**Background**

Cleaning services in clinics, schools and offices disinfect tables, rails and handles by hand every day. They want a self-driving base with a six-axis collaborative arm that does this with a UV-C lamp and a disinfectant spray, and treats the floor that it crosses. People stay in the building while it works. The maker is a small robot builder with a few fitters. Such a short run gets no injection moulds or press tools of its own.

**Goals**

- Build 10 a year.
- Carry 6 kg at the arm's tool mount, at full reach.
- Reach at least 800 mm from the shoulder axis to the tool mount.
- Work for 6 hours on a charge, from a 48 V supply, and recharge at a dock without help.
- Drive at 0.7 m/s or more on level floor.
- Carry at least 6 litres of disinfectant, refilled from outside.

**Constraints**

- Length at most 1,000 mm, width 800 mm, height with the arm parked 1,600 mm.
- Mass at most 180 kg, with a full tank.
- Climb and stop on ramps of 1 in 12, on wet tile too.
- Stay upright with the loaded arm stretched out in any direction.
- Stop before it hurts anyone who comes near, from any side. A stop button must be in reach on both flanks.
- One person can push a stopped robot out of the way.
- Arm and body withstand splashes and disinfectant mist.
- The tool mount follows ISO 9409-1-50-4-M6, so that other tools fit.
- It carries the service's usual 13-inch touch screen, with a VESA 100 mount.
- Battery, tank and electrics come out with the robot standing on the floor.

## Design

## What the brief asks in newtons

At the limit of 180 kg the robot weighs 1,766 N. A ramp of 1 in 12 pulls it back with 1,766 × 0.083 = 147 N. On two wheels of 90 mm radius that is 6.6 N m each.

The payload is 59 N. At 900 mm it asks 53 N m of the shoulder before the arm's own weight counts.

Six hours from a 48 V, 50 Ah battery (2.4 kWh) allow an average of 400 W.

## Turning on the spot, gripping on a ramp

| Choice | Taken | Rejected, and why |
|---|---|---|
| Drive axle | Mid-length, four casters at the corners | 100 mm from one end: a 1,000 × 800 base then sweeps a radius of 985 mm instead of 640 |
| Drive suspension | Sprung swing arms | Rigid wheels: at a ramp's foot the casters bridge the bend and the wheels hang free |
| Arm position | Near the middle of the roof | 250 mm further forward: the payload hangs 767 mm outside the front casters instead of 517, more than at the sides (632) |
| Joint reducer | Hollow strain wave, 100:1 | Solid-shaft planetary: no way for the cable through the joint's centre |

The casters stand 319 mm before and behind the axle, so the bend at a ramp's foot asks 319 / 24 = 13 mm of wheel travel. The swing arms give 20 mm each way. Their pivots are 230 mm ahead of the axle and low, at 76 mm, so braking takes little load off the wheel.

The spring has 5 mm wire, a 38 mm outside diameter and 10 coils, which gives about 17.4 N/mm. Fitted 32 mm short it pushes with about 556 N. It acts 106 mm from the pivot, so the wheel gets 256 N. With the drive's own weight that makes about 330 N. Facing downhill, a braking force F takes F × 76 / 230 off each wheel. At an assumed friction of 0.3 on wet tile, the two then hold 2 × 0.3 × 330 / 1.10 = 180 N against 147. At the ramp's foot, with the wheel 13 mm down, about 280 N remain, and they still hold 153.

## Keeping a sprung base upright

Load carried by sprung wheels is missing from the casters, which have to resist the arm. I estimate that the far casters lift at 175 N m with the springs free. The loaded arm asks about 132 N m at rest and 205 in a full-speed sweep.

So each swing arm has a fin that runs in a self-locking parking caliper. With both calipers shut, the limit rises to about 355 N m, and only then may the arm unfold.

While the base drives, an unfolded arm would ask about 165 of the 175 N m even at half speed and a quarter of its acceleration, and a ramp uses up that margin. So the base drives only with the arm folded. The arm controller has a safe output for that pose, and without it the safety relay keeps the wheels stopped.

A tilt switch on the deck holds the arm still beyond 1.5°. With the centre of mass assumed 600 mm up, such a slope takes 1,766 × 0.6 × 0.026 = 28 N m. That leaves 355 − 28 = 327 against 205.

## Three joint sizes for six axes

The links are 411, 368 and 121 mm, 900 in all. Large joints serve J1 and J2, a medium one J3, and small ones J4 to J6. A motor of 1.9 N m gives 1.9 × 100 × 0.75 = 142 N m. The reducer's mean limit sets the rating at 140.

| Axis | Needs, N m | Rated / peak, N m |
|---|---|---|
| J1 | Acceleration only, on a level floor | 140 / 204 |
| J2 | Payload 53; about 132 with arm and tool (estimate) | 140 / 204 |
| J3 | Payload 29; about 58 with forearm and tool (estimate) | 64 / 107 |
| J4, J5 | 59 N × 0.32 m = 19, load 200 mm beyond the mount; the wrist's own weight comes on top | 22 / 54 |
| J6 | 59 N × 0.1 m = 6, load 100 mm off its axis | 22 / 54 |
| Each drive wheel | 6.6 | 20 / 60 |

A crossed-roller bearing in each reducer carries the tilting load. Behind the reducer stand motor, brake, encoders and drive board. The brakes hold 240, 130 and 60 N m at the joint.

Each output flange is also a torque sensor. Thin blades join its hub to its rim and carry the strain gauges. A pilot centres the hub. Two dowels stop it from slipping, and they sit in radial slots so that they don't fight the pilot.

The upper-arm tube is 100 mm across with a 5 mm wall. At its turned-down ends 132 N m cause 132,000 / 26,300 = 5 MPa, before the screw holes raise it.

## A frame of plates and posts

The chassis plate is 6 mm steel. Its motor slots leave a neck only 90 mm wide, so four 40 × 40 posts tie it to an 8 mm deck. Four more posts, tied by two side braces, carry the 15 mm arm plate. The arm bolts to that, and the covers carry none of its load.

## What ten a year means for the main pieces

| Pieces | Material | Process and what it asks |
|---|---|---|
| Chassis plate | Mild steel S235 | Laser-cut, tapped through |
| Deck, arm plate | Aluminium 6061-T6 | Laser-cut, drilled, tapped |
| Braces, screen bracket, scanner plates | Aluminium 5052-H32 | Laser-cut flat |
| Posts | Aluminium 6063-T6 | Sawn profile, threads in the ends |
| Swing arms | Aluminium 6061-T6 | Profile cut, then milled |
| Joint housings | Aluminium A356 | Sand-cast, 4.5 mm wall, 1.5 mm stock on the seats |
| Arm tube, foot, tool flange | Aluminium 6061-T6 | Turned; foot and flange also milled |
| Torque sensors | Steel 42CrMo4 | Turned, milled, hardened, ground |
| Rotor shafts | Steel C45 | Turned, flats milled |
| Hood | ABS, 4 mm | Cut flat, bent hot round two large radii |
| Skirts, side covers | ABS, 3 mm | Formed, then trimmed |
| Panels, bumper, bezel, caps, tray, funnel | Nylon PA12 | Powder-printed, with bosses and lugs in one piece |
| Gaskets | Foam | Laser-cut |

Bought parts include the battery, gear motors, casters, reducers, frameless motors, brakes, arm controller, computer, safety relay, scanners, cameras, pump, valve and lamps.

## Power inside the arm, liquid outside

The arm's 48 V and data leads pass through the hollow joints from board to board. The tube bores of 18 and 13 mm let the plugs through. The spray hose and the tool's lead run outside in a 27 mm conduit, so a leak stays outside the joints.

In the body the hoses cross the deck through one hole, away from the 48 V leads. Tank, pump and valve stand over a tray that drains through the chassis.

## People on every side

One safety scanner looks forward from a slot and one looks astern. A person in their fields causes a controlled stop under power, and lamps and spray go off. Stray UV-C has yet to be measured against the exposure limit of 30 J/m² in 8 hours. Reversing is limited to 0.2 m/s. On the level I estimate a stopping distance of 29 mm, and the rear foam edge gives 35. Backing down a wet ramp, 2 × 0.3 × 330 / 0.90 − 147 = 73 N are left for slowing down, which takes 180 × 0.2² / (2 × 73) = 0.049 m. That is too far, so the wheel driver needs a lower limit there. The stop buttons and the foam edge also remove drive power. A spring-return key lifts the wheel brakes for pushing.

## Building it, and getting back in

Casters, drives, tray and battery go on the chassis first. Deck, waist, electrics, arm plate and hood follow. The joints are built on the bench and joined from the foot outward, and then the tool goes on. The lower and side covers come last.

The battery slides out forward once bumper, rear foam edge, side skirts and front panel are off. The tank leaves through a rear hatch, and the arm controller through the rear door. A drive unit drops 33 mm before it comes out sideways, so that job needs the robot lifted.

## Check against the brief

| Target | Verdict |
|---|---|
| 6 kg at full reach | To be tested: J2 has only about 6% in hand |
| Reach 800 mm | Met, 900 |
| 6 hours at 48 V | To be tested; holds if the average stays under 400 W, less what the battery loses with age |
| Recharging at a dock | Contacts fitted at the rear; docking to be tested |
| 0.7 m/s | Met: 510°/s × 90 mm = 0.80 |
| 6 litres, filled from outside | Met: the 7-litre tank holds about 6.6 up to its overflow, and the coupling is at the rear. About 0.9 of that lies below the outlet, and 6.6 − 0.9 = 5.7 would be too little, so an inner pipe leads from the outlet to 4 mm above the tank's floor. It leaves about 0.2, so 6.6 − 0.2 = 6.4 can be sprayed; a test has to confirm it |
| 1,000 × 800 × 1,600 mm | Met: about 897 × 715 × 1,454; with flank edges of 35 mm the width becomes 715 + 70 = 785 |
| 180 kg | Estimated at 160; to be weighed |
| Ramp of 1 in 12 | Travel and torque met; wet grip to be tested. At the foot the lower casters stand on the level with about (1,766 − 2 × 280) / 2 = 603 N, so the slope pulls with only (1,766 − 603) / 12 = 97 N against 153. On the ramp 180 − 147 leaves 33 N for slowing down, about 1.8 m from 0.8 m/s, so the test must show whether ramps need a lower speed |
| Upright in any direction | To be tested: the loaded arm stretches out only on level floor with both calipers shut, where at least 327 N m stand against 205. On a ramp, and whenever the base drives, it stays folded |
| Stopping for people | Missed at the flanks and low at the front, and to be tested all round; front and flanks have no soft edge and rely on the scanners, whose fields close up to about 180 mm out from the skirts (estimate). The front beam, 360 mm up, passes over anyone lying on the floor, so the front needs another safety scanner low down, with a place clear of the depth cameras. Both flanks need soft edges like the rear one but at most 35 mm deep. To be worked out are their run round the corners and clear of the light strips, and a turning speed that stops within their foam |
| Stop button on both flanks | Met: one on each side cover, 703 mm up, its face about 85 mm in from the skirt's outside |
| Pushed by one person | Missed with a flat battery, otherwise to be tested; the key needs the isolator on, both stop buttons released, and some charge or the charger's lead. With a flat battery it stays put, so both wheel brakes need one spring-return hand lever, worked from outside the skirts. How its pull reaches the brakes in the gear motors, which swing with the wheels, has to be worked out |
| Splashes and mist | Missed at the cabinet: fans and speakers sit behind open slots of 5 and 4 mm. The fans need filtered splash hoods, the speakers a membrane. Seals at joints, caps and roof; to be tested |
| Disinfecting surfaces and floor | Not shown: lamps and spray are fitted, but the UV-C dose at working speed has to be worked out and tested |
| ISO tool mount, VESA 100 | Met: bolt circle, recess, pin hole and VESA 100. The mount is turned to the standard's 63 mm across; at 80, tools that centre on its outside wouldn't fit |
| 10 a year | Met: no injection mould or press tool; the formed covers need simple forms, and the castings need patterns |
| Service on the floor | Missed in part: battery, tank and the electrics above the chassis come out; floor lamp, charging contacts and drive units need the robot lifted. Is lifting it for these acceptable to you? |

The joints have no hard stops. Software must keep the arm off the cabinet and stop it from winding up the conduit.

The model that follows doesn't have the soft edges on the flanks, the low front scanner, the splash hoods and membranes or the hand lever yet. Its release waits for all of these, for the lower speed astern on ramps, and for your answer on lifting.

design.py (build123d, millimetres) builds the pieces and their assembly, and ends with product, the parts list, where each made piece names the folder of its shop programs. Its other words: bodies: what moves as one, the first standing still; joins: how the copies of a body hold; joints: a tree, each at 0 in the pose drawn; stops: copies that meet at the end of a range; couples: gears, screws, belts and cables; rolls: how it runs on the floor; springs: their two ends; cables: drawn only; order: each copy with the way it comes from, and how far; show: about six seconds of the product at work; along: threaded on before the wire is fixed; yearly: how many are made in a year; spec: the ratings, loads, sizes and flows of such a product; drives: what moves each axis; tools: tool points with their payload. Part 1 of 6:

FILE: design.py
"""Mobile disinfection robot: a two-wheel base, a six-axis collaborative arm, and a tool with a UV-C lamp and a spray nozzle."""
import math
from collections import defaultdict
from dataclasses import dataclass
from functools import cache

from build123d import *


# ---- Outside of the base ----
SKIRT_Z, WAIST_Z, CABINET_Z, ROOF_Z = 56, 338, 386, 830
SLOT_Z, SLOT_TOP, SLOT_APEX, SLOT_END, BAND_SPLIT = 347, 374, (36, -245), (270, -38), -32  # the scanner's slot and its vee-shaped back wall
SLOT_RIM = 10  # the rim under the slot; across the front it is the top of the front panel
FRONT_Y, FRONT_LEAN, CHIN_Z, CHIN_R = -349, 14.5, 230, 320  # the front plane at the cabinet's foot, and the arc below it
REAR_Y, REAR_LEAN = 287, 4
BROW_R, NAPE_R, EDGE_R = 90, 125, 9
SIDE_X, SIDE_LEAN, CROWN_R = 266, 5, 4300
SIDE_DEPTH = 26  # the side covers carry the rounded edge, so their seam lies on the hood
HOOD_WALL, WALL, GAP, BOND = 4, 3, 1, 0.1  # GAP: the seam between covers that come off
SEAM_SEAL, SEAM_SQUEEZE = (12, 6, 2.5), 0.5  # its foot under the hood, its lap under the side cover, their thickness; the cover squeezes its stem by a third
PANEL_X, FLANK_R, FLANGE_DRAFT, FLANGE_CORNER, CREASE = 239, 5000, 1.5, 10, 14
SKIRT_ROWS = [(40, 339, 256, 80, 402), (58, 347, 256, 74, 408), (80, 355, 256, 64, 414), (115, 355, 256, 54, 421), (160, 355, 256, 52, 424),
              (210, 355, 256, 54, 417), (246, 355, 256, 60, 399), (266, 345, 256, 60, 377), (284, 320, 255, 48, 349), (304, 290, 252, 28, 320),
              (320, 276, 248, 16, 303), (338, 268, 245, 11, 292), (356, 264, 243, 10, 288)]  # height, side, crease, depth of the corner, rear
SKIRT_SCREWS, SKIRT_SCREW_Z, FLANGE_SCREW_X, FLANGE_SCREWS = (-237, -15, 191), 320, 247, (75, 250)
LOBE_R, LOBE_Z, LOBE_SPAN, INLAY_T, LIGHT_W = 83, 166, 276, 2, 7
EYES, EYE_PITCH, EYE_D = (-138, 190), 26, 16
BUMPER_X, BUMPER_Z, BUMPER_TOP, BUMPER_R = 299, 88, 231, 28
CAMERA_AT, CAMERA_YAW, CAMERA_DIP, CAMERA_SIZE, CAMERA_PITCH = (84, -376, 168), 26, 18, (90, 25, 25), 45
CAMERA_WALL, CAMERA_PLUG, BUMPER_SCREW = 5, (15, 10, -17), (130, -388, 187)  # the window for a USB-C plug: width, height, depth
SCOOP = [(36, 166), (48, 183), (92, 188), (138, 188), (182, 172), (205, 140), (195, 110), (162, 100), (110, 121), (56, 147)]
SCREEN_V, RECESS, SCREEN, SCREEN_DEPTH, VESA = 211, (356, 230), (330, 204, 22), 12, 100  # v runs up the sloped front
RECESS_R, SCREEN_TABS, INSERT_GAP, INSERT_RIM = (3, 15), (6, 42, 152), 0.3, 1.5  # the recess's lower and upper corners; the tabs' width, height and place
SPEAKER_U, SPEAKER_V, GRILLE, EYE_WELL, EYE_LENS = 108, 52, (57, 7, 4), (63, 50, 10), (9, 16)  # the grille: diameter, slots, their width; the well: mouth, floor, depth
LENS_V, LENS_D, WINDOW_V, WINDOW, PANE, PANE_DEPTH = 345, 15, 387, (42, 25), (30, 14), 5
DISH, DISH_Y, DISH_R, DISH_PLAY, CABLE_SLOT, CABLE_SLOT_Y, ROOF_SCREW = (236, 216), 64, 60, 0.4, (24, 62), -137, (148, -48)
SIDE_SCREWS = [(-319, 404), (-145, 799), (145, 799)]
SIDE_REST, SIDE_HOOK = (268, 404), (200, 402)  # a side cover's rear corner lies on a lug and hooks behind the waist
STOP_AT, ISOLATOR_AT, SOCKET_AT, PANEL_HOLE = (15, 703), (208, 692), (230, 436), 22.5
GASKET_T, GUARD_T, STOP_BLOCK = 0.8, 2, (30, 40, 18, 46)  # the gasket as squeezed; the stop switch's contact blocks, and from what depth to what
DOOR, DOOR_V, DOOR_LAP, FILLER_AT, FAN_U, FAN_V, FAN, FAN_HOLES = (280, 270), 171, 15, (186, 96), 70, 230, (80, 25), 71.5
BUTTONS = {"Brake release button": (-178, 170), "Arm release button": (-178, 260), "Reset button": (178, 260)}
REAR_EYES_U, REAR_EYES_V, DOCK_EYE_V = 130, -24, 100
HATCH_X, HATCH_Z, HATCH_LAP, HATCH_SCREW_X, HATCH_SCREW_Z = 180, (121, 319), 6, 171, (150, 292)
SAFETY_EDGE, SAFETY_EDGE_Y, SAFETY_EDGE_Z = (560, 30, 70, 3), 423, 105.5  # the length of its straight face, its height, its depth, its carrier
SAFETY_EDGE_SCREWS, SAFETY_EDGE_LEAD = (70, 185), 206
ROOF_LEADS = {"arm": (0, -155, 11), "network": (7, -138, 4), "radio": (-7, -138, 4), "hose": (-5, -122, 6), "tool": (5, -122, 5)}  # place and diameter in the roof's slot
ROOF_LEAD_WAY, ROOF_DRAIN, DISH_GASKET = (0, 0.6, 1), (-90, 78), (1.5, 7.5, 1)  # the gasket: from what inset to what, and its groove's depth

# ---- Frame and running gear
AXLE_Y, WHEEL_R, WHEEL_W, WHEEL_X, HUB_R, SHAFT_D, KEY = 14, 90, 45, 280, 75, 20, 6
CHASSIS_Z, CHASSIS_T, CHASSIS = 100, 6, (610, 718)
DECK_Z, DECK_T, DECK_X, DECK_Y = 322, 8, 245, (-345, 280)
ARM_PLATE_T, POST, POST_SLOT, BRACE_T, BRACE_Z = 15, 40, 8.2, 5, (395, 785)
LOWER_POSTS = [(x, AXLE_Y + y) for x in (-208, 208) for y in (-229, 229)]
UPPER_X, UPPER_Y = 150, (-84, 158)
UPPER_POSTS = [(x, y) for x in (-UPPER_X, UPPER_X) for y in UPPER_Y]
CASTERS = [(x, AXLE_Y + y) for x in (-268, 268) for y in (-319, 319)]
CASTER_R, CASTER_W, TRAIL, CASTER_HOLES = 37.5, 28, 25, (56, 44)
SWING_X, SWING_T, PIVOT, HEEL, ARM_TOP, ARM_UNDER, BUMP_Y = 250, 20, (-216, 76), (-238, 90), 85, 50, -50  # (y, z); a long, low arm: braking takes little load off the wheel
PIVOT_D, BUSH_D, BUSH_L, PIVOT_BASE, CHEEK, PIVOT_BLOCK_Y, PIVOT_PLAY = 16, 20, 30, 8, 14, (-240, -192), 0.5
GEARBOX_D, GEARBOX_PILOT, GEARBOX_PCD = 80, 50, 66
# The springs and the drives' own weight put 330 N on each drive wheel, 250 to 400 over its 20 mm each way; the casters carry the rest.
SPRING = dict(wire=5, outer=38, active_coils=10, free_length=120, fitted_length=88)
SPRING_Y, SPRING_HOLE, SPRING_SEAT, SPRING_POSTS, POST_L, BRIDGE = -110, 46, (3, 10), 64, 140, (84, 42, 6)  # the seat: flange, spigot
LOCK_R, LOCK_ANGLE, LOCK_PAD, LOCK_PLAY = 328, 20, 28, 0.8  # where a swing lock's pads lie from the pivot, their diameter, and their gap when open
FIN_SWEEP, FIN_ROOT = 8, [(-14, 118), (42, 118), (70, 142)]  # the fin on the swing arm, which they grip: degrees each way; (y, z)
LOCK_Y, LOCK_BODY, LOCK_FOOT, LOCK_HOLES = 150, (48, 40), (82, 44, 6), (66, 26)
BATTERY, BATTERY_Y = (330, 232, 178), -178
TANK, TANK_AT, TANK_PLAY, TANK_BOSS, TANK_INSERTS = (240, 208, 164), (40, 196), 2.5, 7, (35, 65)  # the boss on its rear face, and the heights of the threads in it
STRAP = (30, 3, 40, 80)  # width, thickness, foot, height
TRAY_X, TRAY_Y, TRAY_T, TRAY_H, TRAY_TOP, DRAIN, DRAIN_D = 185, (80, 356), 2, 20, 22, (-100, 342), 14  # tank, pump and valve stand above the rim
SCANNER, SCANNER_HEAD, SCANNER_NOSE, SCANNER_LEADS, SCANNER_LEAD_D = (106, 102, 35), (72, 86, 80), 44, 27, 5  # the body; the head's diameters and top. The beam lies 50 above the base
SCANNER_Y, REAR_SCANNER_Y, SCANNER_PLATE_T, SCANNER_DROP = -292, 360, 5, 12  # the front one hangs under the deck, the rear one stands on a shelf behind the waist
SHROUD, SHROUD_WALL, SHROUD_LEDGE, BRUSH = (366, 66, 50), 2.5, 3, (3, 8, 3)  # the floor lamp's shroud, inside; the brush's thickness, its seat, and its gap to the floor
TAB_T, CHASSIS_TABS, PANEL_PAD_X, BUMPER_TAB = 8, {-1: (224, -335), 1: (224, 345)}, 150, (70, -333)
BAND_FEET = {-1: [(216, -60), (72, -186)], 1: [(226, 20), (226, 205)]}
CONTROL_BOARD, CONTROL_AT, CONTROL_HOLES, BOARD_T = (110, 70), (-62, 610), (100, 60), 1.6
CONTROL_PLUGS = {**{name: (12 * k - 36, -29) for k, name in enumerate(("supply", "pump", "valve", "floor lamp", "left light", "right light", "fans"))},
                 **{name: (15 * k - 37.5, 29) for k, name in enumerate(("tool", "computer", "left sonars", "right sonars", "tank", "safety"))}, "rear sonars": (-45, 6)}


# ---- Arm ----
FOOT_Y, FOOT_Z, FOOT_D, FOOT_FLATS, FOOT_T, FOOT_PCD, FOOT_PLUG = 78, 817, 205, 166, 10, 170, (38, -76, 27)  # the plug: its screws, its height
FOOT_PORT, PLUG_RING = (24, 31, 63), (21.5, 1.5, 2.8)  # the bore for the plug's spigot, its spot face, and this from the axis; the O-ring's bore, cord and depth
SHOULDER_HEIGHT, UPPER_ARM, FOREARM, WRIST = 140, 411, 368, 121
POSE = (-2.5, -18, 108, 0, 90, -6)  # the six axes as parked, from the upright arm
RANGES, SPEEDS, RATIO = (360, 360, 150, 360, 360, 360), (150, 150, 180, 225, 225, 225), 100
TUBE_X, TUBE_D, TUBE_WALL, SOCKET_D, SOCKET_DEPTH, TUBE_ANGLES, STRAPS = 163, 100, 5, 98, 24, (10, 170, 190, 350), (140, 232)
CAST_WALL, CAP_WALL, CAP_FOAM, STOCK, SEAM_GAP, PORT_T, MOUTH = 4.5, 2.5, 1.5, 1.5, 0.5, 12, 13
BARREL = {  # outlines of the six joint housings with their caps: radius, distance from the joint's seam
    1: [(64, 0), (66, 35), (67, 75), (66, 112), (59, 148), (48, 172), (35, 186)],
    2: [(66, 0), (69, 35), (70, 75), (68, 115), (59, 155), (45, 180), (30, 192)],
    3: [(58, 0), (62, 35), (65, 75), (64, 115), (55, 155), (43, 181), (29, 195)],
    4: [(50, 0), (52, 35), (53.5, 70), (52, 98), (46.5, 124), (37, 144), (24, 155)],
    5: [(52, 0), (54, 30), (55, 60), (54, 92), (48, 130), (37, 156), (24, 167)],
    6: [(45.5, 0), (47.5, 25), (49, 60), (48.5, 90), (45, 120), (38, 142), (30, 154)]}
SEAM = {1: 86, 2: 88, 3: 80, 4: 75, 5: 80, 6: 63}  # from each joint's seam to the axis that crosses it
LIMB = {  # outlines of the stubs and necks on the housings: radius, distance from the housing's axis
    1: [(69, 30), (68, 60), (66, SEAM[2])], 2: [(74, 8), (69, 55), (61, 98), (54, 124)], 3: [(70, 8), (66, 45), (59, 80), (54, 106)],
    4: [(57, 24), (57.5, 50), (58, SEAM[3])], 6: [(51.5, 20), (52, 50), (52, SEAM[5])]}
LIMB_Z = {1: SEAM[1], 2: TUBE_X - SEAM[2], 3: TUBE_X - SEAM[3], 4: SEAM[4], 5: -SEAM[5], 6: SEAM[6]}
FOREARM_ROWS = [(SEAM[4], 0, 50, 50), (92, 0, 50, 50), (110, 2, 50, 50), (138, 14, 50, 49), (170, 39, 49, 47), (210, 74, 46, 45), (255, 106, 41, 45),
                (295, 120, 37, 47), (332, 123, 35, 48), (FOREARM, 123, 33, 47)]  # along, aside, half width, half height
CAP_SEAM = {1: (125, 29), 2: (117, 29), 3: (123, 30), 4: (110, 26), 5: (86, 0), 6: (97, 24)}  # height on the axis, slant
CAP_SCREWS = {joint: (52, -52, 128, -128) if joint == 5 else (50, -50, 98, -98) for joint in BARREL}
WRIST_KNOB, WRIST_BULGE, WRIST_DIMPLE = (27, 169), (-18, 36, 124), (54, 14, 5)  # the dimple: its place along the stub, length, width
CAP_STEP, CROWN, TONGUE_W, TONGUE_Z = 1, 13, 24, {1: 120, 2: 120, 3: 125, 4: 106, 5: 98, 6: 110}  # each cap's sunken crown, and where the tongue that runs down from it ends
FLANGE_R, FLANGE_NOSE, LIGHT_RING = 43, (31.5, 7), (46, 4, 8)
ISO_PCD, ISO_PILOT, ISO_PIN = 50, 31.5, 6  # ISO 9409-1-50-4-M6

# ---- Tool ----
CAGE, CAGE_T, CAGE_SIDE_T, FUNNEL, FUNNEL_NECK, FUNNEL_T, COLLAR_T = (106, 100, 152), 8, 6, (174, 168, 222), (116, 158), 1.5, 1
CAGE_SCREWS, LAMP_PLATE_SCREWS, COLLAR_SCREWS = 38, 25, (43, 124, 138)
NOZZLE_Y, NOZZLE_M, LAMP_Y, LAMP_HOLES, DRIVER_HOLES, HOLDER_X, CONDUIT_D = -38, 8, 12, 36, (44, 58), -22, 27
RIB_D, RIB_R, RIB_PITCH = 4, 13, 11  # the conduit's spiral rib

CLEAR = {3: 3.4, 4: 4.5, 5: 5.5, 6: 6.6, 8: 9, 10: 11}
COARSE_M4 = 4.8  # ISO 273 coarse, in printed pieces whose screws lie far apart
CORE = {3: 2.5, 4: 3.3, 5: 4.2, 6: 5, 8: 6.8, 10: 8.5, 12: 10.2}
PITCH = {3: 0.5, 4: 0.7, 5: 0.8, 6: 1, 8: 1.25, 10: 1.5, 12: 1.75}
FIT, PILOT_PLAY, TIGHT, LEAD = 0.04, 0.1, 0.02, 0.5  # play of small and large seats and interference, on a diameter; lead-in chamfer
LEAD_ANGLE, PLUG_WAY, SPIGOT, SEAL, SEAL_SQUEEZE, ENCODER_HUB = 75, (14, 8), 3, (2.5, 4), 0.4, (7, 6.5, 3.2)  # the motor plug's way: width, depth under the floor
WINDOW_R, RELIEF, GAUGE, TUBE_FLANGE, EDGE_BUSH = 2, 0.5, (3, 4, 0.2), 2, (0.8, 2.5, 6)  # the bush: wall, lip, shank
SHAFT_SEAL, PRELOAD_GAP, FLOAT, BRAKE_FOOT, LINING, TRACK = 4, 1.5, 0.3, 3, (3.5, 6), 2.5  # TRACK: the width of the motor encoder's collar, and the tail hub's distance from the board
HUB_SLOT = 0.2
READ_HEAD = (0.9, 0.5)  # an encoder's chip on the drive board: its height, and its gap to the ring


@dataclass(frozen=True)
class Module:
    """One size of joint. Radii and lengths; z runs from the seam into the housing."""
    name: str
    gear: int  # size of the strain wave reducer
    flange: float
    flange_t: float
    rim: tuple  # bolt radius, thread, count, length: torque sensor to the next link
    pilot: float
    hub: tuple  # the same: torque sensor to the reducer's output
    spokes: tuple  # inner and outer radius, count and width; 400 to 570 microstrain at the gauges under the rated torque
    reducer: float
    reducer_h: float
    cup: float
    bolts: tuple  # housing and motor carrier to the reducer
    pin: int  # their dowel
    carrier: float
    carrier_t: float
    bulkhead: float
    stator: tuple  # outside, inside, length
    bearing: tuple  # name, bore, outside, width, inner ring's outside
    tail: tuple  # the same: the bearing between the rotor's tail and the cable tube
    tube: float
    pillar: float
    rise: float  # the pillars' length
    brake: tuple  # radius, height, radius of the lining, N m
    board: float
    rated: float
    peak: float

    def __post_init__(self):
        back = self.flange_t + self.reducer_h  # the reducer's rear face
        floor = back + self.bearing[3] + self.stator[2] + 8
        end = floor + 11
        board_z = end + BRAKE_FOOT + self.rise
        tail_z = board_z - TRACK - self.tail[3]
        for key, value in dict(back=back, seat=back + self.carrier_t, floor=floor, end=end, rear=end - PRELOAD_GAP - self.bearing[3], board_z=board_z, tail_z=tail_z, last=tail_z - 1.5, shaft=self.bearing[1] / 2, flat=self.bearing[1] / 2 - 1.1,
                               lead=self.stator[0] - (3.5 if self.gear > 17 else 3), lead_d=4 if self.gear > 17 else 3, disc=21 if self.gear > 17 else 16,
                               code=(14.4, 22.4) if self.gear > 17 else (10, 17), pole=2 if self.gear > 17 else 1.5).items():  # code: the radii of an encoder ring's magnet
            object.__setattr__(self, key, value)


B6802, B6804, B6805 = ("6802", 15, 24, 5, 17.9), ("6804", 20, 32, 7, 23.8), ("6805", 25, 37, 7, 28.8)
LARGE = Module("large", 25, 58, 8, (53, 5, 8, 20), 46, (24, 6, 6, 20), (30, 43, 8, 3), 48, 38, 31, (43.25, 5, 6, 25), 5, 38.5, 6, 8, (35, 21, 30), B6805, B6804, 10, 30, 30, (35, 16, 24, 2.4), 46, 140, 204)
MEDIUM = Module("medium", 20, 52, 7, (47.5, 5, 8, 16), 41, (20, 5, 6, 20), (25.5, 38, 8, 2.2), 42.5, 32, 25, (38, 4, 6, 20), 5, 34, 5, 7, (30, 18, 26), B6804, B6802, 7.5, 30, 30, (28, 16, 22, 1.3), 46, 64, 107)
SMALL = Module("small", 17, 40, 6, (36.5, 4, 6, 16), 31, (15.5, 4, 6, 16), (19.5, 29, 6, 1.6), 32.5, 27, 21, (29.25, 3, 6, 16), 4, 26, 4, 6, (23, 14, 22), B6804, B6802, 7.5, 22.5, 25, (24, 14, 16.5, 0.6), 34, 22, 54)
MODULE = {1: LARGE, 2: LARGE, 3: MEDIUM, 4: SMALL, 5: SMALL, 6: SMALL}
PORT = {1: LARGE, 4: MEDIUM, 5: SMALL, 6: SMALL}  # the joint whose output is bolted to this housing
SOCKETS = {  # all on top of a drive board: radius on the large board, radius on the small one, angle
    "tube bus": (38, 28, 268), "tube CAN": (26, 20.5, 280), "wrist bus": (38, None, 302), "limb bus": (38, 28, 210), "limb CAN": (26, 20.5, 204),
    "motor": (30, 21, 42), "brake": (30, 21, 322), "torque sensor": (38, 28, 101)}
LIMB_ANGLE, BRAKE_ANGLE = 162, 338  # where the bus goes over the board's edge into the stub or neck, and the brake's lead to its coil
CLAMP_ANGLE = 120  # a key reaches the joint encoder's clamping screw between the sockets


# ---- Features ----
def sin(angle):
    return math.sin(math.radians(angle))


def cos(angle):
    return math.cos(math.radians(angle))


def tan(angle):
    return math.tan(math.radians(angle))


def polar(radius, angle):
    return radius * cos(angle), radius * sin(angle)


def circle_of(radius, count, start=0):
    return [polar(radius, start + 360 * k / count) for k in range(count)]


def corners(width, height, x=0, y=0):
    return [(x + u * width / 2, y + v * height / 2) for u, v in ((-1, -1), (1, -1), (1, 1), (-1, 1))]


def both(points):
    return [(side * x, y) for x, y in points for side in (-1, 1)]


def through(rows, x):
    """The row at x, on smooth curves through the rows that never overshoot them."""
    k = max(0, min(sum(row[0] <= x for row in rows), len(rows) - 1) - 1)
    step, out = rows[k + 1][0] - rows[k][0], []
    t = (x - rows[k][0]) / step
    for i in range(1, len(rows[0])):
        rates = [(b[i] - a[i]) / (b[0] - a[0]) for a, b in zip(rows, rows[1:])]
        slopes = [rates[0], *(2 * p * q / (p + q) if p * q > 0 else 0 for p, q in zip(rates, rates[1:])), rates[-1]]
        out.append((1 + 2 * t) * (1 - t) ** 2 * rows[k][i] + t * (1 - t) ** 2 * step * slopes[k] + t * t * (3 - 2 * t) * rows[k + 1][i] + t * t * (t - 1) * step * slopes[k + 1])
    return out


def brick(x0, x1, y0, y1, z0, z1, on=Plane.XY):
    return on.location * Solid.make_box(abs(x1 - x0), abs(y1 - y0), abs(z1 - z0), Plane((min(x0, x1), min(y0, y1), min(z0, z1))))


def block(x0, x1, y0, y1, z0, z1, mode=Mode.ADD, on=Plane.XY):
    add(brick(x0, x1, y0, y1, z0, z1, on), mode=mode)


def pad(width, height, radius, z0, z1, at=(0, 0), mode=Mode.ADD, on=Plane.XY):
    """A rectangle with round corners, extruded."""
    with BuildSketch(on.offset(z0)) as face:
        with Locations(at):
            RectangleRounded(width, height, radius)
    extrude(face.sketch, amount=z1 - z0, dir=on.z_dir, mode=mode)


def bosses(points, d, z0, z1, mode=Mode.ADD, on=Plane.XY):
    add([on.location * Solid.make_cylinder(d / 2, abs(z1 - z0), Plane((x, y, min(z0, z1)))) for x, y in points], mode=mode)


def holes(points, d, z0, z1, on=Plane.XY):
    bosses(points, d, z0, z1, Mode.SUBTRACT, on)


def blind_taps(points, d, mouth, depth, way=-1, on=Plane.XY):
    """Threads of that depth, and the core hole three pitches deeper."""
    holes(points, d, mouth, mouth + way * depth, on)
    holes(points, CORE[d], mouth, mouth + way * (depth + 3 * PITCH[d]), on)


def spun(profile, mode=Mode.ADD, on=Plane.XY):
    """Revolves an outline of (radius, z) about the plane's normal. A third number is the radius of the arc that leads to that point."""
    with BuildSketch(Plane(on.origin, x_dir=on.x_dir, z_dir=-on.y_dir)) as section:
        with BuildLine():
            for a, b in zip(profile, [*profile[1:], profile[0]]):
                RadiusArc(a[:2], b[:2], b[2]) if len(b) > 2 else Line(a[:2], b)
        make_face()
    revolve(section.sketch, Axis(on.origin, on.z_dir), mode=mode)


def ring(r0, r1, z0, z1, lead=0, mode=Mode.ADD, on=Plane.XY):
    spun([(r0 + lead, z0), (r1 - lead, z0), (r1, z0 + lead), (r1, z1 - lead), (r1 - lead, z1), (r0 + lead, z1), (r0, z1 - lead), (r0, z0 + lead)] if lead else
         [(r0, z0), (r1, z0), (r1, z1), (r0, z1)], mode, on)


def notch(radius, angle, width, z0, z1):
    """A slot from outside whose round end reaches in to that radius."""
    turned = Plane.XY.rotated((0, 0, angle))
    holes([(radius + width / 2, 0)], width, z0, z1, turned)
    block(radius + width / 2, radius + 30, -width / 2, width / 2, z0, z1, Mode.SUBTRACT, turned)


def lathe_work(outside, inside):
    spun([*outside, *inside[::-1]])


def sink_d(d):
    return round(2.24 * d + 0.1, 1)


def countersinks(seats, d, depth, bore=None, above=3):
    """Clearance holes with 90 degree seats. Each seat is a plane on the surface, its normal outward."""
    for seat in seats:
        r, top = (bore or CLEAR[d]) / 2, sink_d(d) / 2
        spun([(0, -depth), (r, -depth), (r, r - top), (top + above, above), (0, above)], Mode.SUBTRACT, seat)


def pilots(seats, d, depth):
    """Pilot holes for screws that form their own thread."""
    for seat in seats:
        holes([(0, 0)], 0.78 * d, -depth, 1, seat)


def seats_on(plane, points, z=0, way=1):
    return [Plane(plane.from_local_coords((x, y, z)), x_dir=plane.x_dir, z_dir=plane.z_dir * way) for x, y in points]


def mirrored(seat):
    origin, x_dir, z_dir = (Vector(-v.X, v.Y, v.Z) for v in (seat.origin, seat.x_dir, seat.z_dir))
    return Plane(origin, x_dir=-x_dir, z_dir=z_dir)


# ---- Skin of the base ----
SIDE = Plane((SIDE_X, 0, CABINET_Z), x_dir=(0, 1, 0), z_dir=(cos(SIDE_LEAN), 0, sin(SIDE_LEAN)))
SIDES = {1: SIDE, -1: Plane((-SIDE_X, 0, CABINET_Z), x_dir=(0, -1, 0), z_dir=(-cos(SIDE_LEAN), 0, sin(SIDE_LEAN)))}
FRONT = Plane((0, FRONT_Y, CABINET_Z), x_dir=(1, 0, 0), z_dir=(0, -cos(FRONT_LEAN), sin(FRONT_LEAN)))
REAR = Plane((0, REAR_Y, CABINET_Z), x_dir=(-1, 0, 0), z_dir=(0, cos(REAR_LEAN), sin(REAR_LEAN)))
HOOD_EDGE, REAR_SCREWS = 1.2, [(-170, 16), (170, 16)]
CONDUIT_FOOT = (-61, -81)
DOOR_SCREWS = corners(DOOR[0] - 20, DOOR[1] - 20, 0, DOOR_V)
FAN_SCREWS = [p for u in (-FAN_U, FAN_U) for p in corners(FAN_HOLES, FAN_HOLES, u, FAN_V)]


def front_y(z):
    if z >= CHIN_Z:
        return FRONT_Y + (z - CABINET_Z) * tan(FRONT_LEAN)
    return front_y(CHIN_Z) + CHIN_R * cos(FRONT_LEAN) - math.sqrt(CHIN_R ** 2 - (z - CHIN_Z + CHIN_R * sin(FRONT_LEAN)) ** 2)


def rear_y(z):
    return REAR_Y - (z - CABINET_Z) * tan(REAR_LEAN)


@cache
def cabinet_prism(inset=0, floor=300):
    """The cabinet's outline from the side, drawn across the whole width."""
    front, rear, roof = inset / cos(FRONT_LEAN), inset / cos(REAR_LEAN), ROOF_Z - inset
    with BuildPart() as prism:
        with BuildSketch(Plane.YZ) as side:
            Polygon((front_y(floor) + front, floor), (rear_y(floor) - rear, floor), (rear_y(roof) - rear, roof), (front_y(roof) + front, roof), align=None)
            fillet(side.vertices().group_by(Axis.Y)[-1].sort_by(Axis.X)[0], BROW_R - inset)
            fillet(side.vertices().group_by(Axis.Y)[-1].sort_by(Axis.X)[-1], NAPE_R - inset)
        extrude(amount=300, both=True)
    return prism.part


@cache
def cabinet(inset=0):
    """Cabinet and waist as one solid, between two crowned sides that lean in."""
    with BuildPart() as body:
        with BuildSketch(Plane(SIDE.origin, x_dir=SIDE.z_dir, z_dir=SIDE.y_dir).offset(-150)):
            with BuildLine():
                edge = math.sqrt((CROWN_R - inset) ** 2 - 420 ** 2) - CROWN_R
                ThreePointArc((edge, -420), (-inset, 0), (edge, 420))
                Polyline((edge, 420), (-400, 420), (-400, -420), (edge, -420))
            make_face()
        extrude(amount=700)
        split(bisect_by=Plane.YZ)
        mirror(about=Plane.YZ)
        add(cabinet_prism(inset), mode=Mode.INTERSECT)
        if inset < EDGE_R:
            faces = body.faces().sort_by(Axis.X)
            fillet([e for f in (faces[0], faces[-1]) for e in f.edges() if e.center().Z > 320], EDGE_R - inset)
    return body.part


def side_seat(y, z, side=1):
    """The plane that touches a side cover at that place, its y axis upward."""
    normal = SIDE.z_dir * math.sqrt(1 - (y / CROWN_R) ** 2) + SIDE.x_dir * (y / CROWN_R)
    at = SIDE.origin + SIDE.y_dir * ((z - CABINET_Z) / cos(SIDE_LEAN)) + (normal - SIDE.z_dir) * CROWN_R
    normal = Vector(side * normal.X, normal.Y, normal.Z)
    return Plane((side * at.X, at.Y, at.Z), x_dir=Vector(0, 0, 1).cross(normal), z_dir=normal)


def skirt_point(s, z):
    """The right flank at height z. s: 0 to 1 front flange, to 2 front corner, to 3 side, to 4 rear corner, to 5 rear flange."""
    side, crease, depth, rear = through(SKIRT_ROWS, z)
    end, way, t = (front_y(z), 1, s) if s < 2.5 else (rear, -1, 5 - s)

    def flank(y):
        return Vector(side - FLANK_R + math.sqrt(FLANK_R ** 2 - (y - AXLE_Y) ** 2), y, z)

    root, start = Vector(PANEL_X - 4, end, z), Vector(crease, end + way * (crease - PANEL_X + 4) * tan(FLANGE_DRAFT), z)
    if t <= 1:
        return root + (start - root) * t
    if t >= 2:
        return flank(front_y(z) + depth + (s - 2) * (rear - front_y(z) - 2 * depth))
    stop, t = flank(end + way * depth), t - 1
    first, second = start + Vector(1, way * tan(CREASE)) * (stop.X - crease) * 0.52, stop + (flank(stop.Y - way) - stop) * depth * 0.46
    return start * (1 - t) ** 3 + first * 3 * t * (1 - t) ** 2 + second * 3 * t * t * (1 - t) + stop * t ** 3


def skirt_normal(s, z):
    here = skirt_point(s, z)
    along = (skirt_point(s + 0.001, z) - here).normalized() + (here - skirt_point(s - 0.001, z)).normalized()
    return along.cross(skirt_point(s, z + 0.1) - skirt_point(s, z - 0.1)).normalized()


@cache
def inset_point(s, z, inset):
    """The point at height z that lies so far under the skin."""
    level = z
    for _ in range(3 if inset else 0):
        normal = skirt_normal(s, level)
        level = z + inset * normal.Z
    point = skirt_point(s, level) - (normal * inset if inset else Vector())
    return Vector(point.X, point.Y, z)


@cache
def flank(inset=0, low=SKIRT_Z - 8, high=WAIST_Z + 7, rows=34):
    """The right half of the lower body."""
    sections = []
    for k in range(rows):
        z = low + (high - low) * k / (rows - 1)
        curves = [Edge.make_spline([inset_point(s + i / 6, z, inset) for i in range(7)], parameters=list(range(7))) for s in (1, 2, 3)]
        rear, front = inset_point(5, z, inset), inset_point(0, z, inset)
        back = [curves[-1] @ 1, rear, Vector(0, rear.Y, z), Vector(0, front.Y, z), front, curves[0] @ 0]
        sections.append(Face(Wire([*curves, *map(Edge.make_line, back, back[1:])])))
    with BuildPart() as body:
        loft(sections)
    return body.part


def end_prism(end, outer, inner, x0, x1, z0, z1):
    """A slice of the front (-1) or rear (1) wall of the lower body, between two depths."""
    levels = [z0 + (z1 - z0) * k / 24 for k in range(25)]
    lines = [[(inset_point(2.5 + 2.5 * end, z, depth).Y, z) for z in levels] for depth in (outer, inner)]
    with BuildPart() as prism:
        with BuildSketch(Plane.YZ.offset(x0)):
            with BuildLine():
                for line in lines:
                    Spline(line)
                for k in (0, -1):
                    Line(lines[0][k], lines[1][k])
            make_face()
        extrude(amount=x1 - x0, dir=(1, 0, 0))
    return prism.part


def flank_seat(y, z):
    _, _, depth, rear = through(SKIRT_ROWS, z)
    s = 2 + (y - front_y(z) - depth) / (rear - front_y(z) - 2 * depth)
    return Plane(skirt_point(s, z), x_dir=(skirt_point(s + 0.001, z) - skirt_point(s - 0.001, z)), z_dir=skirt_normal(s, z))


def flange_seats(end):
    along = (FLANGE_SCREW_X - PANEL_X + 4) / (SKIRT_ROWS[0][2] - PANEL_X + 4)
    s = along if end < 0 else 5 - along
    return [Plane(skirt_point(s, z), z_dir=skirt_normal(s, z)) for z in FLANGE_SCREWS]


def skirt_seats():
    return [*(flank_seat(y, SKIRT_SCREW_Z) for y in SKIRT_SCREWS), *flange_seats(-1), *flange_seats(1)]


EYE_HOLES = [(y + way * EYE_PITCH / 2, LOBE_Z) for y in EYES for way in (-1, 1)]
INLAY_X, LIGHT_LEAD = SKIRT_ROWS[4][1] + 2 * BOND, (164, 234)
INLAY_SLOPE = math.degrees(math.asin(0.152))


def inlay_outline(grow=0):
    """Two lobes and the band that runs from under the front one to the top of the rear one."""
    with BuildSketch() as face:
        with Locations((AXLE_Y - LOBE_SPAN, LOBE_Z), (AXLE_Y + LOBE_SPAN, LOBE_Z)):
            Circle(LOBE_R + grow)
        with Locations((AXLE_Y, LOBE_Z)):
            Rectangle(2 * LOBE_SPAN * cos(INLAY_SLOPE), 2 * (LOBE_R + grow - LOBE_SPAN * sin(INLAY_SLOPE)) - 0.2, rotation=INLAY_SLOPE)
        if not grow:
            with Locations(Pos(AXLE_Y, LOBE_Z) * Rot(0, 0, INLAY_SLOPE) * Pos(40 - LOBE_SPAN, LOBE_R - LOBE_SPAN * sin(INLAY_SLOPE) + 1.4)):
                SlotOverall(100, 3, mode=Mode.SUBTRACT)
    return face.sketch


def flank_layer(thickness):
    """A layer that lies on the side of the right skirt."""
    with BuildPart() as layer:
        with BuildSketch(Plane((INLAY_X - FLANK_R, AXLE_Y, 0))):
            with BuildLine():
                arcs = [CenterArc((0, 0), FLANK_R + t, -5, 10) for t in (0, thickness)]
                for k in (0, 1):
                    Line(arcs[0] @ k, arcs[1] @ k)
            make_face()
        extrude(amount=WAIST_Z, dir=(0, 0, 1))
    return layer.part


def other_hand(part):
    with BuildPart() as left:
        add(part)
        mirror(about=Plane.YZ, mode=Mode.REPLACE)
    return left.part


def skirt_trim(grow=0):
    """The right skirt's edge from the front; the upper corner of its flanges is round."""
    with BuildPart() as trim:
        with BuildSketch(Plane.XZ) as edge:
            with Locations((PANEL_X - grow, SKIRT_Z - grow)):
                Rectangle(200, WAIST_Z - GAP - SKIRT_Z + 2 * grow, align=Align.MIN)
            fillet(edge.vertices().group_by(Axis.Y)[-1].sort_by(Axis.X)[0], FLANGE_CORNER + grow)
        extrude(amount=500, both=True)
    return trim.part


# ---- Covers of the base ----
@cache
def make_skirt():
    with BuildPart() as skirt:
        add(flank())
        add(skirt_trim(), mode=Mode.INTERSECT)
        add(flank(WALL), mode=Mode.SUBTRACT)
        countersinks(skirt_seats(), 4, 6)
        holes(EYE_HOLES, EYE_D + 0.5, 340, 360, Plane.YZ)
        holes([LIGHT_LEAD], 5, 340, 360, Plane.YZ)
    return skirt.part


@cache
def make_inlay():
    with BuildPart() as inlay:
        extrude(Plane.YZ * inlay_outline(), amount=400, dir=(1, 0, 0))
        add(flank_layer(INLAY_T), mode=Mode.INTERSECT)
        holes(EYE_HOLES, EYE_D + 0.5, 340, 360, Plane.YZ)
    return inlay.part


@cache
def make_light_strip():
    with BuildPart() as strip:
        extrude(Plane.YZ * inlay_outline(LIGHT_W), amount=400, dir=(1, 0, 0))
        extrude(Plane.YZ * inlay_outline(0.3), amount=400, dir=(1, 0, 0), mode=Mode.SUBTRACT)
        add(flank_layer(INLAY_T + 0.5), mode=Mode.INTERSECT)
    return strip.part


def make_left_skirt():
    return other_hand(make_skirt())


def make_left_inlay():
    return other_hand(make_inlay())


def make_left_light_strip():
    return other_hand(make_light_strip())


CONTACTS, CONTACT_Z = (120, 32), 73  # the charging contacts hang under the chassis, deep below the safety edge
EDGE_SEAT, EDGE_SCREWS = Plane((0, SAFETY_EDGE_Y, SAFETY_EDGE_Z), x_dir=(-1, 0, 0), z_dir=(0, 1, 0)), [(-x, 0) for x in SAFETY_EDGE_SCREWS]
BUMPER_SEAT, BUMPER_GRIP = Plane(BUMPER_SCREW, x_dir=(1, 0, 0), z_dir=(0, -1, -1)), 6  # in the ceiling of a camera's pocket, where a driver reaches it from the front


def rear_seat(x, z):
    normal = skirt_normal(5, z)
    return Plane((x, skirt_point(5, z).Y, z), x_dir=(-1, 0, 0), z_dir=(0, normal.Y, normal.Z))


def hatch_seats():
    return [rear_seat(HATCH_SCREW_X, z) for z in HATCH_SCREW_Z]


@cache
def make_end_panel(end):
    """The lower front panel (-1), behind which battery and scanner slide out, or the rear cover (1), which frames the hatch."""
    # The rear cover, and the lugs and pads behind both
    (tab_x, tab_y), floor, (low, high) = CHASSIS_TABS[end], CHASSIS_Z + CHASSIS_T, HATCH_Z
    with BuildPart() as panel:
        add(end_prism(end, 0, WALL, 0, PANEL_X + 3, SKIRT_Z, SLOT_Z if end < 0 else WAIST_Z - GAP))
        add(skirt_trim(GAP), mode=Mode.SUBTRACT)
        add(end_prism(end, 1.5, 5, tab_x - 9, PANEL_X - 1, SKIRT_Z + 4, 266))
        add(end_prism(end, WALL + 0.55, 18, tab_x - 8, FLANGE_SCREW_X + 6, SKIRT_Z + 5, 265))
        block(tab_x - 7, tab_x + 7, tab_y - end * 8, inset_point(2.5 + 2.5 * end, floor + 6, 8).Y, floor, floor + TAB_T)
        block(PANEL_PAD_X - 12, PANEL_PAD_X + 12, DECK_Y[end > 0] + end * GAP, inset_point(2.5 + 2.5 * end, DECK_Z + 4, 1).Y, DECK_Z, DECK_Z + 4)
        holes([(tab_x, tab_y)], COARSE_M4, floor, floor + TAB_T)
        pilots([seat.offset(-WALL) for seat in flange_seats(end)], 4, 17)
        if end < 0:
            add(end_prism(end, 1.5, SLOT_RIM, 0, PANEL_X + 3, WAIST_Z, SLOT_Z))
            block(0, SCANNER[0] / 2, front_y(WAIST_Z) + WALL, SCANNER_Y - SCANNER_NOSE - GAP, WAIST_Z, WAIST_Z + WALL)  # a tongue that closes the slot's floor before the scanner
            block(0, tab_x - 9.5, -420, -370, BUMPER_Z + 4, BUMPER_TOP - 16, Mode.SUBTRACT)
            face = BUMPER_SEAT.offset(-BUMPER_GRIP)
            with BuildSketch(Plane.YZ.offset(BUMPER_SCREW[0])):
                root = [(front_y(z) + 1.5, z) for z in (BUMPER_TOP + 6, BUMPER_TOP - 15)]
                Polygon(*root, *(tuple(face.from_local_coords((0, v, w)))[1:] for v, w in ((7, 0), (-6, 0), (-6, -16))), align=None)
            extrude(amount=7, both=True)
            pilots([face], 4.2, 13)
        else:
            add(end_prism(end, 1.5, 2 * WALL + 0.2, 0, HATCH_X + 8, low - 8, high + 2))
            add(end_prism(end, -1, WALL + 0.2, 0, HATCH_X, low, high), mode=Mode.SUBTRACT)
            block(0, HATCH_X - HATCH_LAP, DECK_Y[1], 440, low + HATCH_LAP, high - HATCH_LAP, Mode.SUBTRACT)
            for seat in hatch_seats():
                block(-8, 6, -6, 6, -18, -WALL - BOND, on=seat)
                pilots([seat.offset(-WALL)], 4, 16)
            block(0, 200, AXLE_Y + CHASSIS[1] / 2 + GAP, inset_point(5, floor, 2).Y, CHASSIS_Z + 1.5, floor)
            block(0, CONTACTS[0] / 2 + GAP, 400, 440, SKIRT_Z - 1, CONTACT_Z + CONTACTS[1] / 2 + GAP, Mode.SUBTRACT)
            block(0, SCANNER[0] / 2 + GAP, DECK_Y[1], 440, DECK_TOP - GAP, WAIST_Z, Mode.SUBTRACT)
            block(0, 10 - tab_x, -SAFETY_EDGE[1] / 2, SAFETY_EDGE[1] / 2, -8, 0, on=EDGE_SEAT)  # an upright land for the safety edge
            bosses(EDGE_SCREWS, 11, -18, -1, on=EDGE_SEAT)
            pilots(seats_on(EDGE_SEAT, EDGE_SCREWS), 4.2, 16)
            holes([(-SAFETY_EDGE_LEAD, 0)], 6, -12, 1, EDGE_SEAT)
        mirror(about=Plane.YZ)
    return panel.part


@cache
def make_rear_hatch():
    """Behind it the tank slides out, and the pump's strainer is reached."""
    with BuildPart() as hatch:
        add(end_prism(1, 0, WALL, 0, HATCH_X - GAP, HATCH_Z[0] + GAP / 2, HATCH_Z[1] - GAP / 2))
        countersinks(hatch_seats(), 4, 6)
        mirror(about=Plane.YZ)
    return hatch.part


def camera_plane(side=1):
    """The glass of a depth camera, which looks outward and down. Its socket is at its outer end."""
    look = (side * sin(CAMERA_YAW) * cos(CAMERA_DIP), -cos(CAMERA_YAW) * cos(CAMERA_DIP), -sin(CAMERA_DIP))
    return Plane((side * CAMERA_AT[0], *CAMERA_AT[1:]), x_dir=(side * cos(CAMERA_YAW), sin(CAMERA_YAW), 0), z_dir=look)


def scoop(grow):
    """The pocket in front of a camera."""
    (length, height, _), lens = CAMERA_SIZE, camera_plane().offset(-grow / 2 - 0.5)
    a, b = length / 2 + 1.5 + grow, height / 2 + 1.5 + grow
    floor = [(-a, 0), (5 - a, b - 3), (-14, b), (14, b), (a - 5, b - 3), (a, 0), (a - 5, 3 - b), (14, -b), (-14, -b), (5 - a, 3 - b)]
    middle = Vector(125, 0, 150)
    mouth = [Vector(x, -407, z) + (Vector(x, 0, z) - middle).normalized() * grow * 1.3 + Vector(0, grow * 0.9) for x, z in SCOOP]
    rims = [Face(Wire([Edge.make_spline(points, periodic=True, parameters=list(range(11)))])) for points in ([lens.from_local_coords(p) for p in floor], mouth)]
    with BuildPart() as pocket:
        loft(rims, ruled=True)
    return pocket.part

@cache
def make_bumper():
    (length, height, depth), (tab_x, tab_y), lens = CAMERA_SIZE, BUMPER_TAB, camera_plane()
    outer, inner = (flank(-out, BUMPER_Z - 8, BUMPER_TOP + 8, 14) for out in (WALL + GAP, GAP))
    with BuildPart() as bumper:
        pad(2 * BUMPER_X, BUMPER_TOP - BUMPER_Z, BUMPER_R, 340, 420, (0, (BUMPER_Z + BUMPER_TOP) / 2), on=Plane.XZ)
        add(inner, mode=Mode.SUBTRACT)
        add(scoop(WALL))
        pad(length + 7, height + 7, height / 2 + 3, -depth - CAMERA_WALL, -1, on=lens)
        block(tab_x - 12, tab_x + 12, -410, tab_y + 9, CHASSIS_Z - 6, CHASSIS_Z - 0.2)  # a tongue under the chassis
        bosses([(0, 0)], 14, -BUMPER_GRIP, 10, on=BUMPER_SEAT)
        add(outer, mode=Mode.INTERSECT)
        add(scoop(0), mode=Mode.SUBTRACT)
        pad(length + 0.6, height + 0.6, height / 2, -depth, 40, mode=Mode.SUBTRACT, on=lens)
        holes(both([(CAMERA_PITCH / 2, 0)]), CLEAR[3], -depth - CAMERA_WALL - 1, -depth, lens)
        wide, high, level = CAMERA_PLUG
        block(length / 2 - 8, length / 2 + 6, -wide / 2, wide / 2, level - high / 2, level + high / 2, Mode.SUBTRACT, lens)
        holes([(0, 0)], CLEAR[4], -BUMPER_GRIP, 0, BUMPER_SEAT)
        holes([(0, 0)], 9, 0, 20, BUMPER_SEAT)
        mirror(about=Plane.YZ)
    return bumper.part


def vee(back, z0, z1):
    """All that lies in front of the slot's back wall, moved back by so much."""
    (x0, y0), (x1, y1) = SLOT_APEX, SLOT_END
    with BuildPart() as wedge:
        with BuildSketch(Plane.XY.offset(z0)):
            Polygon((-300, -400), (300, -400), (300, y1 + back), (x1, y1 + back), (x0, y0 + back), (-x0, y0 + back), (-x1, y1 + back), (-300, y1 + back), align=None)
        extrude(amount=z1 - z0)
    return wedge.part


def scanner_way(z0, z1):
    """The pocket for the front scanner's body, open to the front."""
    pad(SCANNER[0] + 2 * GAP, 2 * SCANNER[1], 7, z0, z1, (0, SCANNER_Y - SCANNER_NOSE + GAP), Mode.SUBTRACT)


@cache
def band_lugs(end):
    """What holds the right skirt and side cover on that half of the waist."""
    with BuildPart() as lugs:
        for y in (y for y in SKIRT_SCREWS if (y - BAND_SPLIT) * end > 0):
            block(DECK_X + 3, 300, y - 9, y + 9, SKIRT_SCREW_Z - 18, WAIST_Z + 0.5)
        add(flank(WALL + 2 * BOND, SKIRT_SCREW_Z - 26, WAIST_Z + 7, 8), mode=Mode.INTERSECT)
        pilots([flank_seat(y, SKIRT_SCREW_Z).offset(-WALL) for y in SKIRT_SCREWS], 4, 40)
        seat = side_seat(*(SIDE_SCREWS[0] if end < 0 else SIDE_REST))
        block(-9, 9, -29, 8, -18, -WALL - 2 * BOND, on=seat)
        if end < 0:
            pilots([seat.offset(-WALL)], 4, 16)
        else:
            block(-9, 9, -47, -20, -18, -WALL / 2, on=seat)
    return lugs.part


@cache
def make_waist(end):
    """The front half of the waist band (-1) has the scanner's slot; the rear half (1) has the eyes that look astern"""
    with BuildPart() as waist:
        add(cabinet())
        block(-300, 300, BAND_SPLIT + end * BOND, end * 400, WAIST_Z, CABINET_Z, Mode.INTERSECT)
        room = cabinet(WALL) & brick(-300, 300, -400, 400, WAIST_Z + WALL, CABINET_Z + 1)
        opening = cabinet(24) & brick(-300, 300, -400, 400, WAIST_Z - 1, CABINET_Z)
        if end < 0:
            add([room - vee(4, WAIST_Z, SLOT_TOP + WALL), opening - vee(4, WAIST_Z - 2, SLOT_TOP + WALL)], mode=Mode.SUBTRACT)
            add([vee(0, SLOT_Z, SLOT_TOP), vee(0, WAIST_Z + WALL, SLOT_Z + 1) & cabinet(SLOT_RIM)], mode=Mode.SUBTRACT)
            block(-PANEL_X - 3 - GAP, PANEL_X + 3 + GAP, -60, -25, -SLOT_RIM - GAP, 5, Mode.SUBTRACT, FRONT)
            scanner_way(WAIST_Z - 1, SLOT_Z)
            bosses([(0, SCANNER_Y)], SCANNER_HEAD[1] + 4 + 2 * WALL, SLOT_TOP, SCANNER_Z + SCANNER_HEAD[2] + 2 + WALL)  # a dome over the scanner's head
            holes([(0, SCANNER_Y)], SCANNER_HEAD[1] + 4, SLOT_TOP, SCANNER_Z + SCANNER_HEAD[2] + 2)
            for x, y in both(BAND_FEET[end]):
                block(x - 9, x + 9, y - 9, y + 9, DECK_Z + DECK_T, WAIST_Z + WALL)
                block(x - 9, x + 9, y - 33, y, WAIST_Z + 0.2, WAIST_Z + WALL - 0.2)
            block(-200, 200, -10, 9, -HOOD_WALL - 4, -HOOD_WALL - GAP, on=FRONT)
        else:
            add([room, opening], mode=Mode.SUBTRACT)
            for x, y in both(BAND_FEET[end]):
                block(x - 9, x + 9, y - 9, y + 9, DECK_Z + DECK_T, WAIST_Z + WALL)
                block(x, x + math.copysign(22, x), y - 9, y + 9, WAIST_Z + 0.2, WAIST_Z + WALL - 0.2)
            for u, v in REAR_SCREWS:
                block(u - 10, u + 10, -46, v + 9, -18, -HOOD_WALL - BOND, on=REAR)
            pilots(seats_on(REAR, REAR_SCREWS, -HOOD_WALL), 4, 16)
            holes(both([(REAR_EYES_U + way * EYE_PITCH / 2, REAR_EYES_V) for way in (-1, 1)]), EYE_D + 0.5, -WALL - 1, 1, REAR)
            holes([(0, REAR_EYES_V)], ROUND_WAY, -WALL - 1, 1, REAR)
        for plane in SIDES.values():
            block(-400, 400, 0, 10, -SIDE_DEPTH - GAP, 5, Mode.SUBTRACT, plane)
        add([band_lugs(end), band_lugs(end).mirror(Plane.YZ)])
        holes(both(BAND_FEET[end]), COARSE_M4, DECK_Z, WAIST_Z + WALL + 1)
    return waist.part


def dish_opening():
    """The opening in the roof; its rear edge stands square to the bent sheet."""
    with BuildPart() as opening:
        for z, longer in ((FOOT_Z - 1, -2), (ROOF_Z + 2, 2)):
            with BuildSketch(Plane((0, DISH_Y + longer / 2, z))):
                RectangleRounded(DISH[0], DISH[1] + longer, DISH_R)
        loft()
    return opening.part


def grille(d, count, width):
    with BuildSketch() as slots:
        for k in range(count):
            v = (d - width) * (k / (count - 1) - 0.5)
            with Locations((0, v)):
                SlotOverall(round(2 * math.sqrt(d * d / 4 - v * v)), width)
    return slots.sketch


def recess_outline(width, height, radii):
    """The screen's recess, with one radius for its lower corners and one for its upper."""
    with BuildSketch() as outline:
        with Locations((0, SCREEN_V)):
            Rectangle(width, height)
        for row, radius in zip((0, -1), radii):
            fillet(outline.vertices().group_by(Axis.Y)[row], radius)
    return outline.sketch


def recess_edge(inset=0):
    return recess_outline(RECESS[0] - 2 * inset, RECESS[1] - 2 * inset, [radius - inset for radius in RECESS_R])


@cache
def make_hood():
    """Front, roof and back: one sheet, bent hot."""
    with BuildPart() as hood:
        add(cabinet_prism())
        add(cabinet_prism(HOOD_WALL), mode=Mode.SUBTRACT)
        for plane in SIDES.values():
            block(-500, 500, -200, 600, -SIDE_DEPTH - GAP, 200, Mode.SUBTRACT, plane)
        for plane in (FRONT, REAR):
            block(-300, 300, -150, HOOD_EDGE, -20, 20, Mode.SUBTRACT, plane)
        extrude(FRONT.location * recess_edge(), amount=10, both=True, mode=Mode.SUBTRACT)
        pad(*WINDOW, 5, -10, 1, (0, WINDOW_V), Mode.SUBTRACT, FRONT)
        holes([(0, LENS_V)], LENS_D, -10, 1, FRONT)
        holes([(0, SPEAKER_V)], EYE_WELL[0], -10, 1, FRONT)
        for u in (-1, 1):
            extrude(FRONT.location * Pos(u * SPEAKER_U, SPEAKER_V) * grille(*GRILLE), amount=10, both=True, mode=Mode.SUBTRACT)
        pad(*DOOR, 12, -10, 1, (0, DOOR_V), Mode.SUBTRACT, REAR)
        holes([FILLER_AT, *BUTTONS.values()], PANEL_HOLE, -10, 1, REAR)
        holes(REAR_SCREWS, CLEAR[4], -10, 1, REAR)
        add(dish_opening(), mode=Mode.SUBTRACT)
        pad(*CABLE_SLOT, CABLE_SLOT[0] / 2 - 1, ROOF_Z - 10, ROOF_Z + 1, (0, CABLE_SLOT_Y), Mode.SUBTRACT)
        countersinks(seats_on(Plane.XY, both([ROOF_SCREW]), ROOF_Z), 4, 8)
        holes([CONDUIT_FOOT], CLEAR[4], ROOF_Z - 10, ROOF_Z + 1)
    return hood.part


@cache
def make_rear_door():
    """It carries the fans and the dock camera, and the arm controller comes out through its opening."""
    with BuildPart() as door:
        pad(DOOR[0] - 2 * GAP, DOOR[1] - 2 * GAP, 12 - GAP, 0, HOOD_WALL, (0, DOOR_V))
        for u in (-FAN_U, FAN_U):
            extrude(Pos(u, FAN_V) * grille(FAN[0] - 6, 8, 5), amount=HOOD_WALL, mode=Mode.SUBTRACT)
        holes([*FAN_SCREWS, *DOOR_SCREWS], CLEAR[4], 0, HOOD_WALL)
        holes([(0, DOCK_EYE_V)], LENS_D, 0, HOOD_WALL)
    return door.part


@cache
def make_door_frame():
    """Bonded inside the hood, it is the door's rebate."""
    with BuildPart() as frame:
        pad(DOOR[0] + 2 * DOOR_LAP, DOOR[1] + 2 * DOOR_LAP, 12, -WALL, 0, (0, DOOR_V))
        pad(DOOR[0] - 24, DOOR[1] - 24, 12, -WALL, 0, (0, DOOR_V), Mode.SUBTRACT)
        bosses(DOOR_SCREWS, 12, -15, 0)
        pilots(seats_on(Plane.XY, DOOR_SCREWS), 4, 16)
    return frame.part


def side_holes(side):
    return [side_seat(*at, side) for at in ([STOP_AT, ISOLATOR_AT, SOCKET_AT] if side > 0 else [STOP_AT])]


@cache
def make_side_cover(side):
    """Built in the plane of its side: z points out of the cabinet."""
    local = SIDES[side].location.inverse()
    with BuildPart() as cover:
        add(local * cabinet())
        block(-400, 400, GAP, 500, -SIDE_DEPTH, 5, Mode.INTERSECT)
        add(local * cabinet(WALL), mode=Mode.SUBTRACT)
        countersinks([Plane(local * side_seat(*at, side).location) for at in SIDE_SCREWS], 4, 6)
        for seat in side_holes(side):
            holes([(0, 0)], PANEL_HOLE, -6, 1, Plane(local * seat.location))
    return cover.part


@cache
def make_cover_hook():
    """Bonded inside a side cover, its tongue reaches down behind the waist's wall."""
    with BuildPart() as hook:
        with BuildSketch(Plane.YZ):
            Polygon((14, 0), (-13, 0), (-13, -0.5), (-24, -0.5), (-27, -2.5), (-27, -5.5), (14, -5.5), align=None)
        extrude(amount=18, both=True)
    return hook.part


@cache
def make_seam_seal():
    """A tee profile along the whole right edge of the hood, drawn free. Its foot is bonded under the hood, its stem seals the seam, and its lap reaches under the side cover, where a lip makes it a gutter."""
    (foot, lap, thickness), edge, under = SEAM_SEAL, -SIDE_DEPTH - GAP, HOOD_WALL + BOND / 2
    with BuildPart() as seal:
        for outer, inner, start, end in ((under, under + thickness, edge - foot, lap - SIDE_DEPTH), (0.5, under + 1, edge + BOND / 2, SEAM_SQUEEZE - SIDE_DEPTH),
                                         (WALL + BOND, under + 1, 3 - SIDE_DEPTH, 5 - SIDE_DEPTH)):
            add((cabinet_prism(outer) - cabinet_prism(inner)) & brick(-500, 500, GAP, 600, start, end, SIDE))
    return seal.part


def make_left_seam_seal():
    return other_hand(make_seam_seal())


@cache
def make_roof_rail():
    """Bonded under the roof, it takes a side cover's upper screws, and its ledge backs the seam's seal."""
    (reach, level), under = SIDE_SCREWS[2], ROOF_Z - HOOD_WALL - BOND / 2
    with BuildPart() as rail:
        block(180, 196, -reach - 8, reach + 8, level - 9, level + 7)
        block(180, 196, -135, 135, level, under - 6)
        block(174, 208, -135, 135, under - 7, under - SEAM_SEAL[2] - BOND)
        block(174, 187, -135, 135, under - 7, under)
        for at in SIDE_SCREWS[1:]:
            bosses([(0, 0)], 12, -38, -WALL - 2 * BOND, on=side_seat(*at))
            pilots([side_seat(*at).offset(-WALL)], 4, 16)
    return rail.part
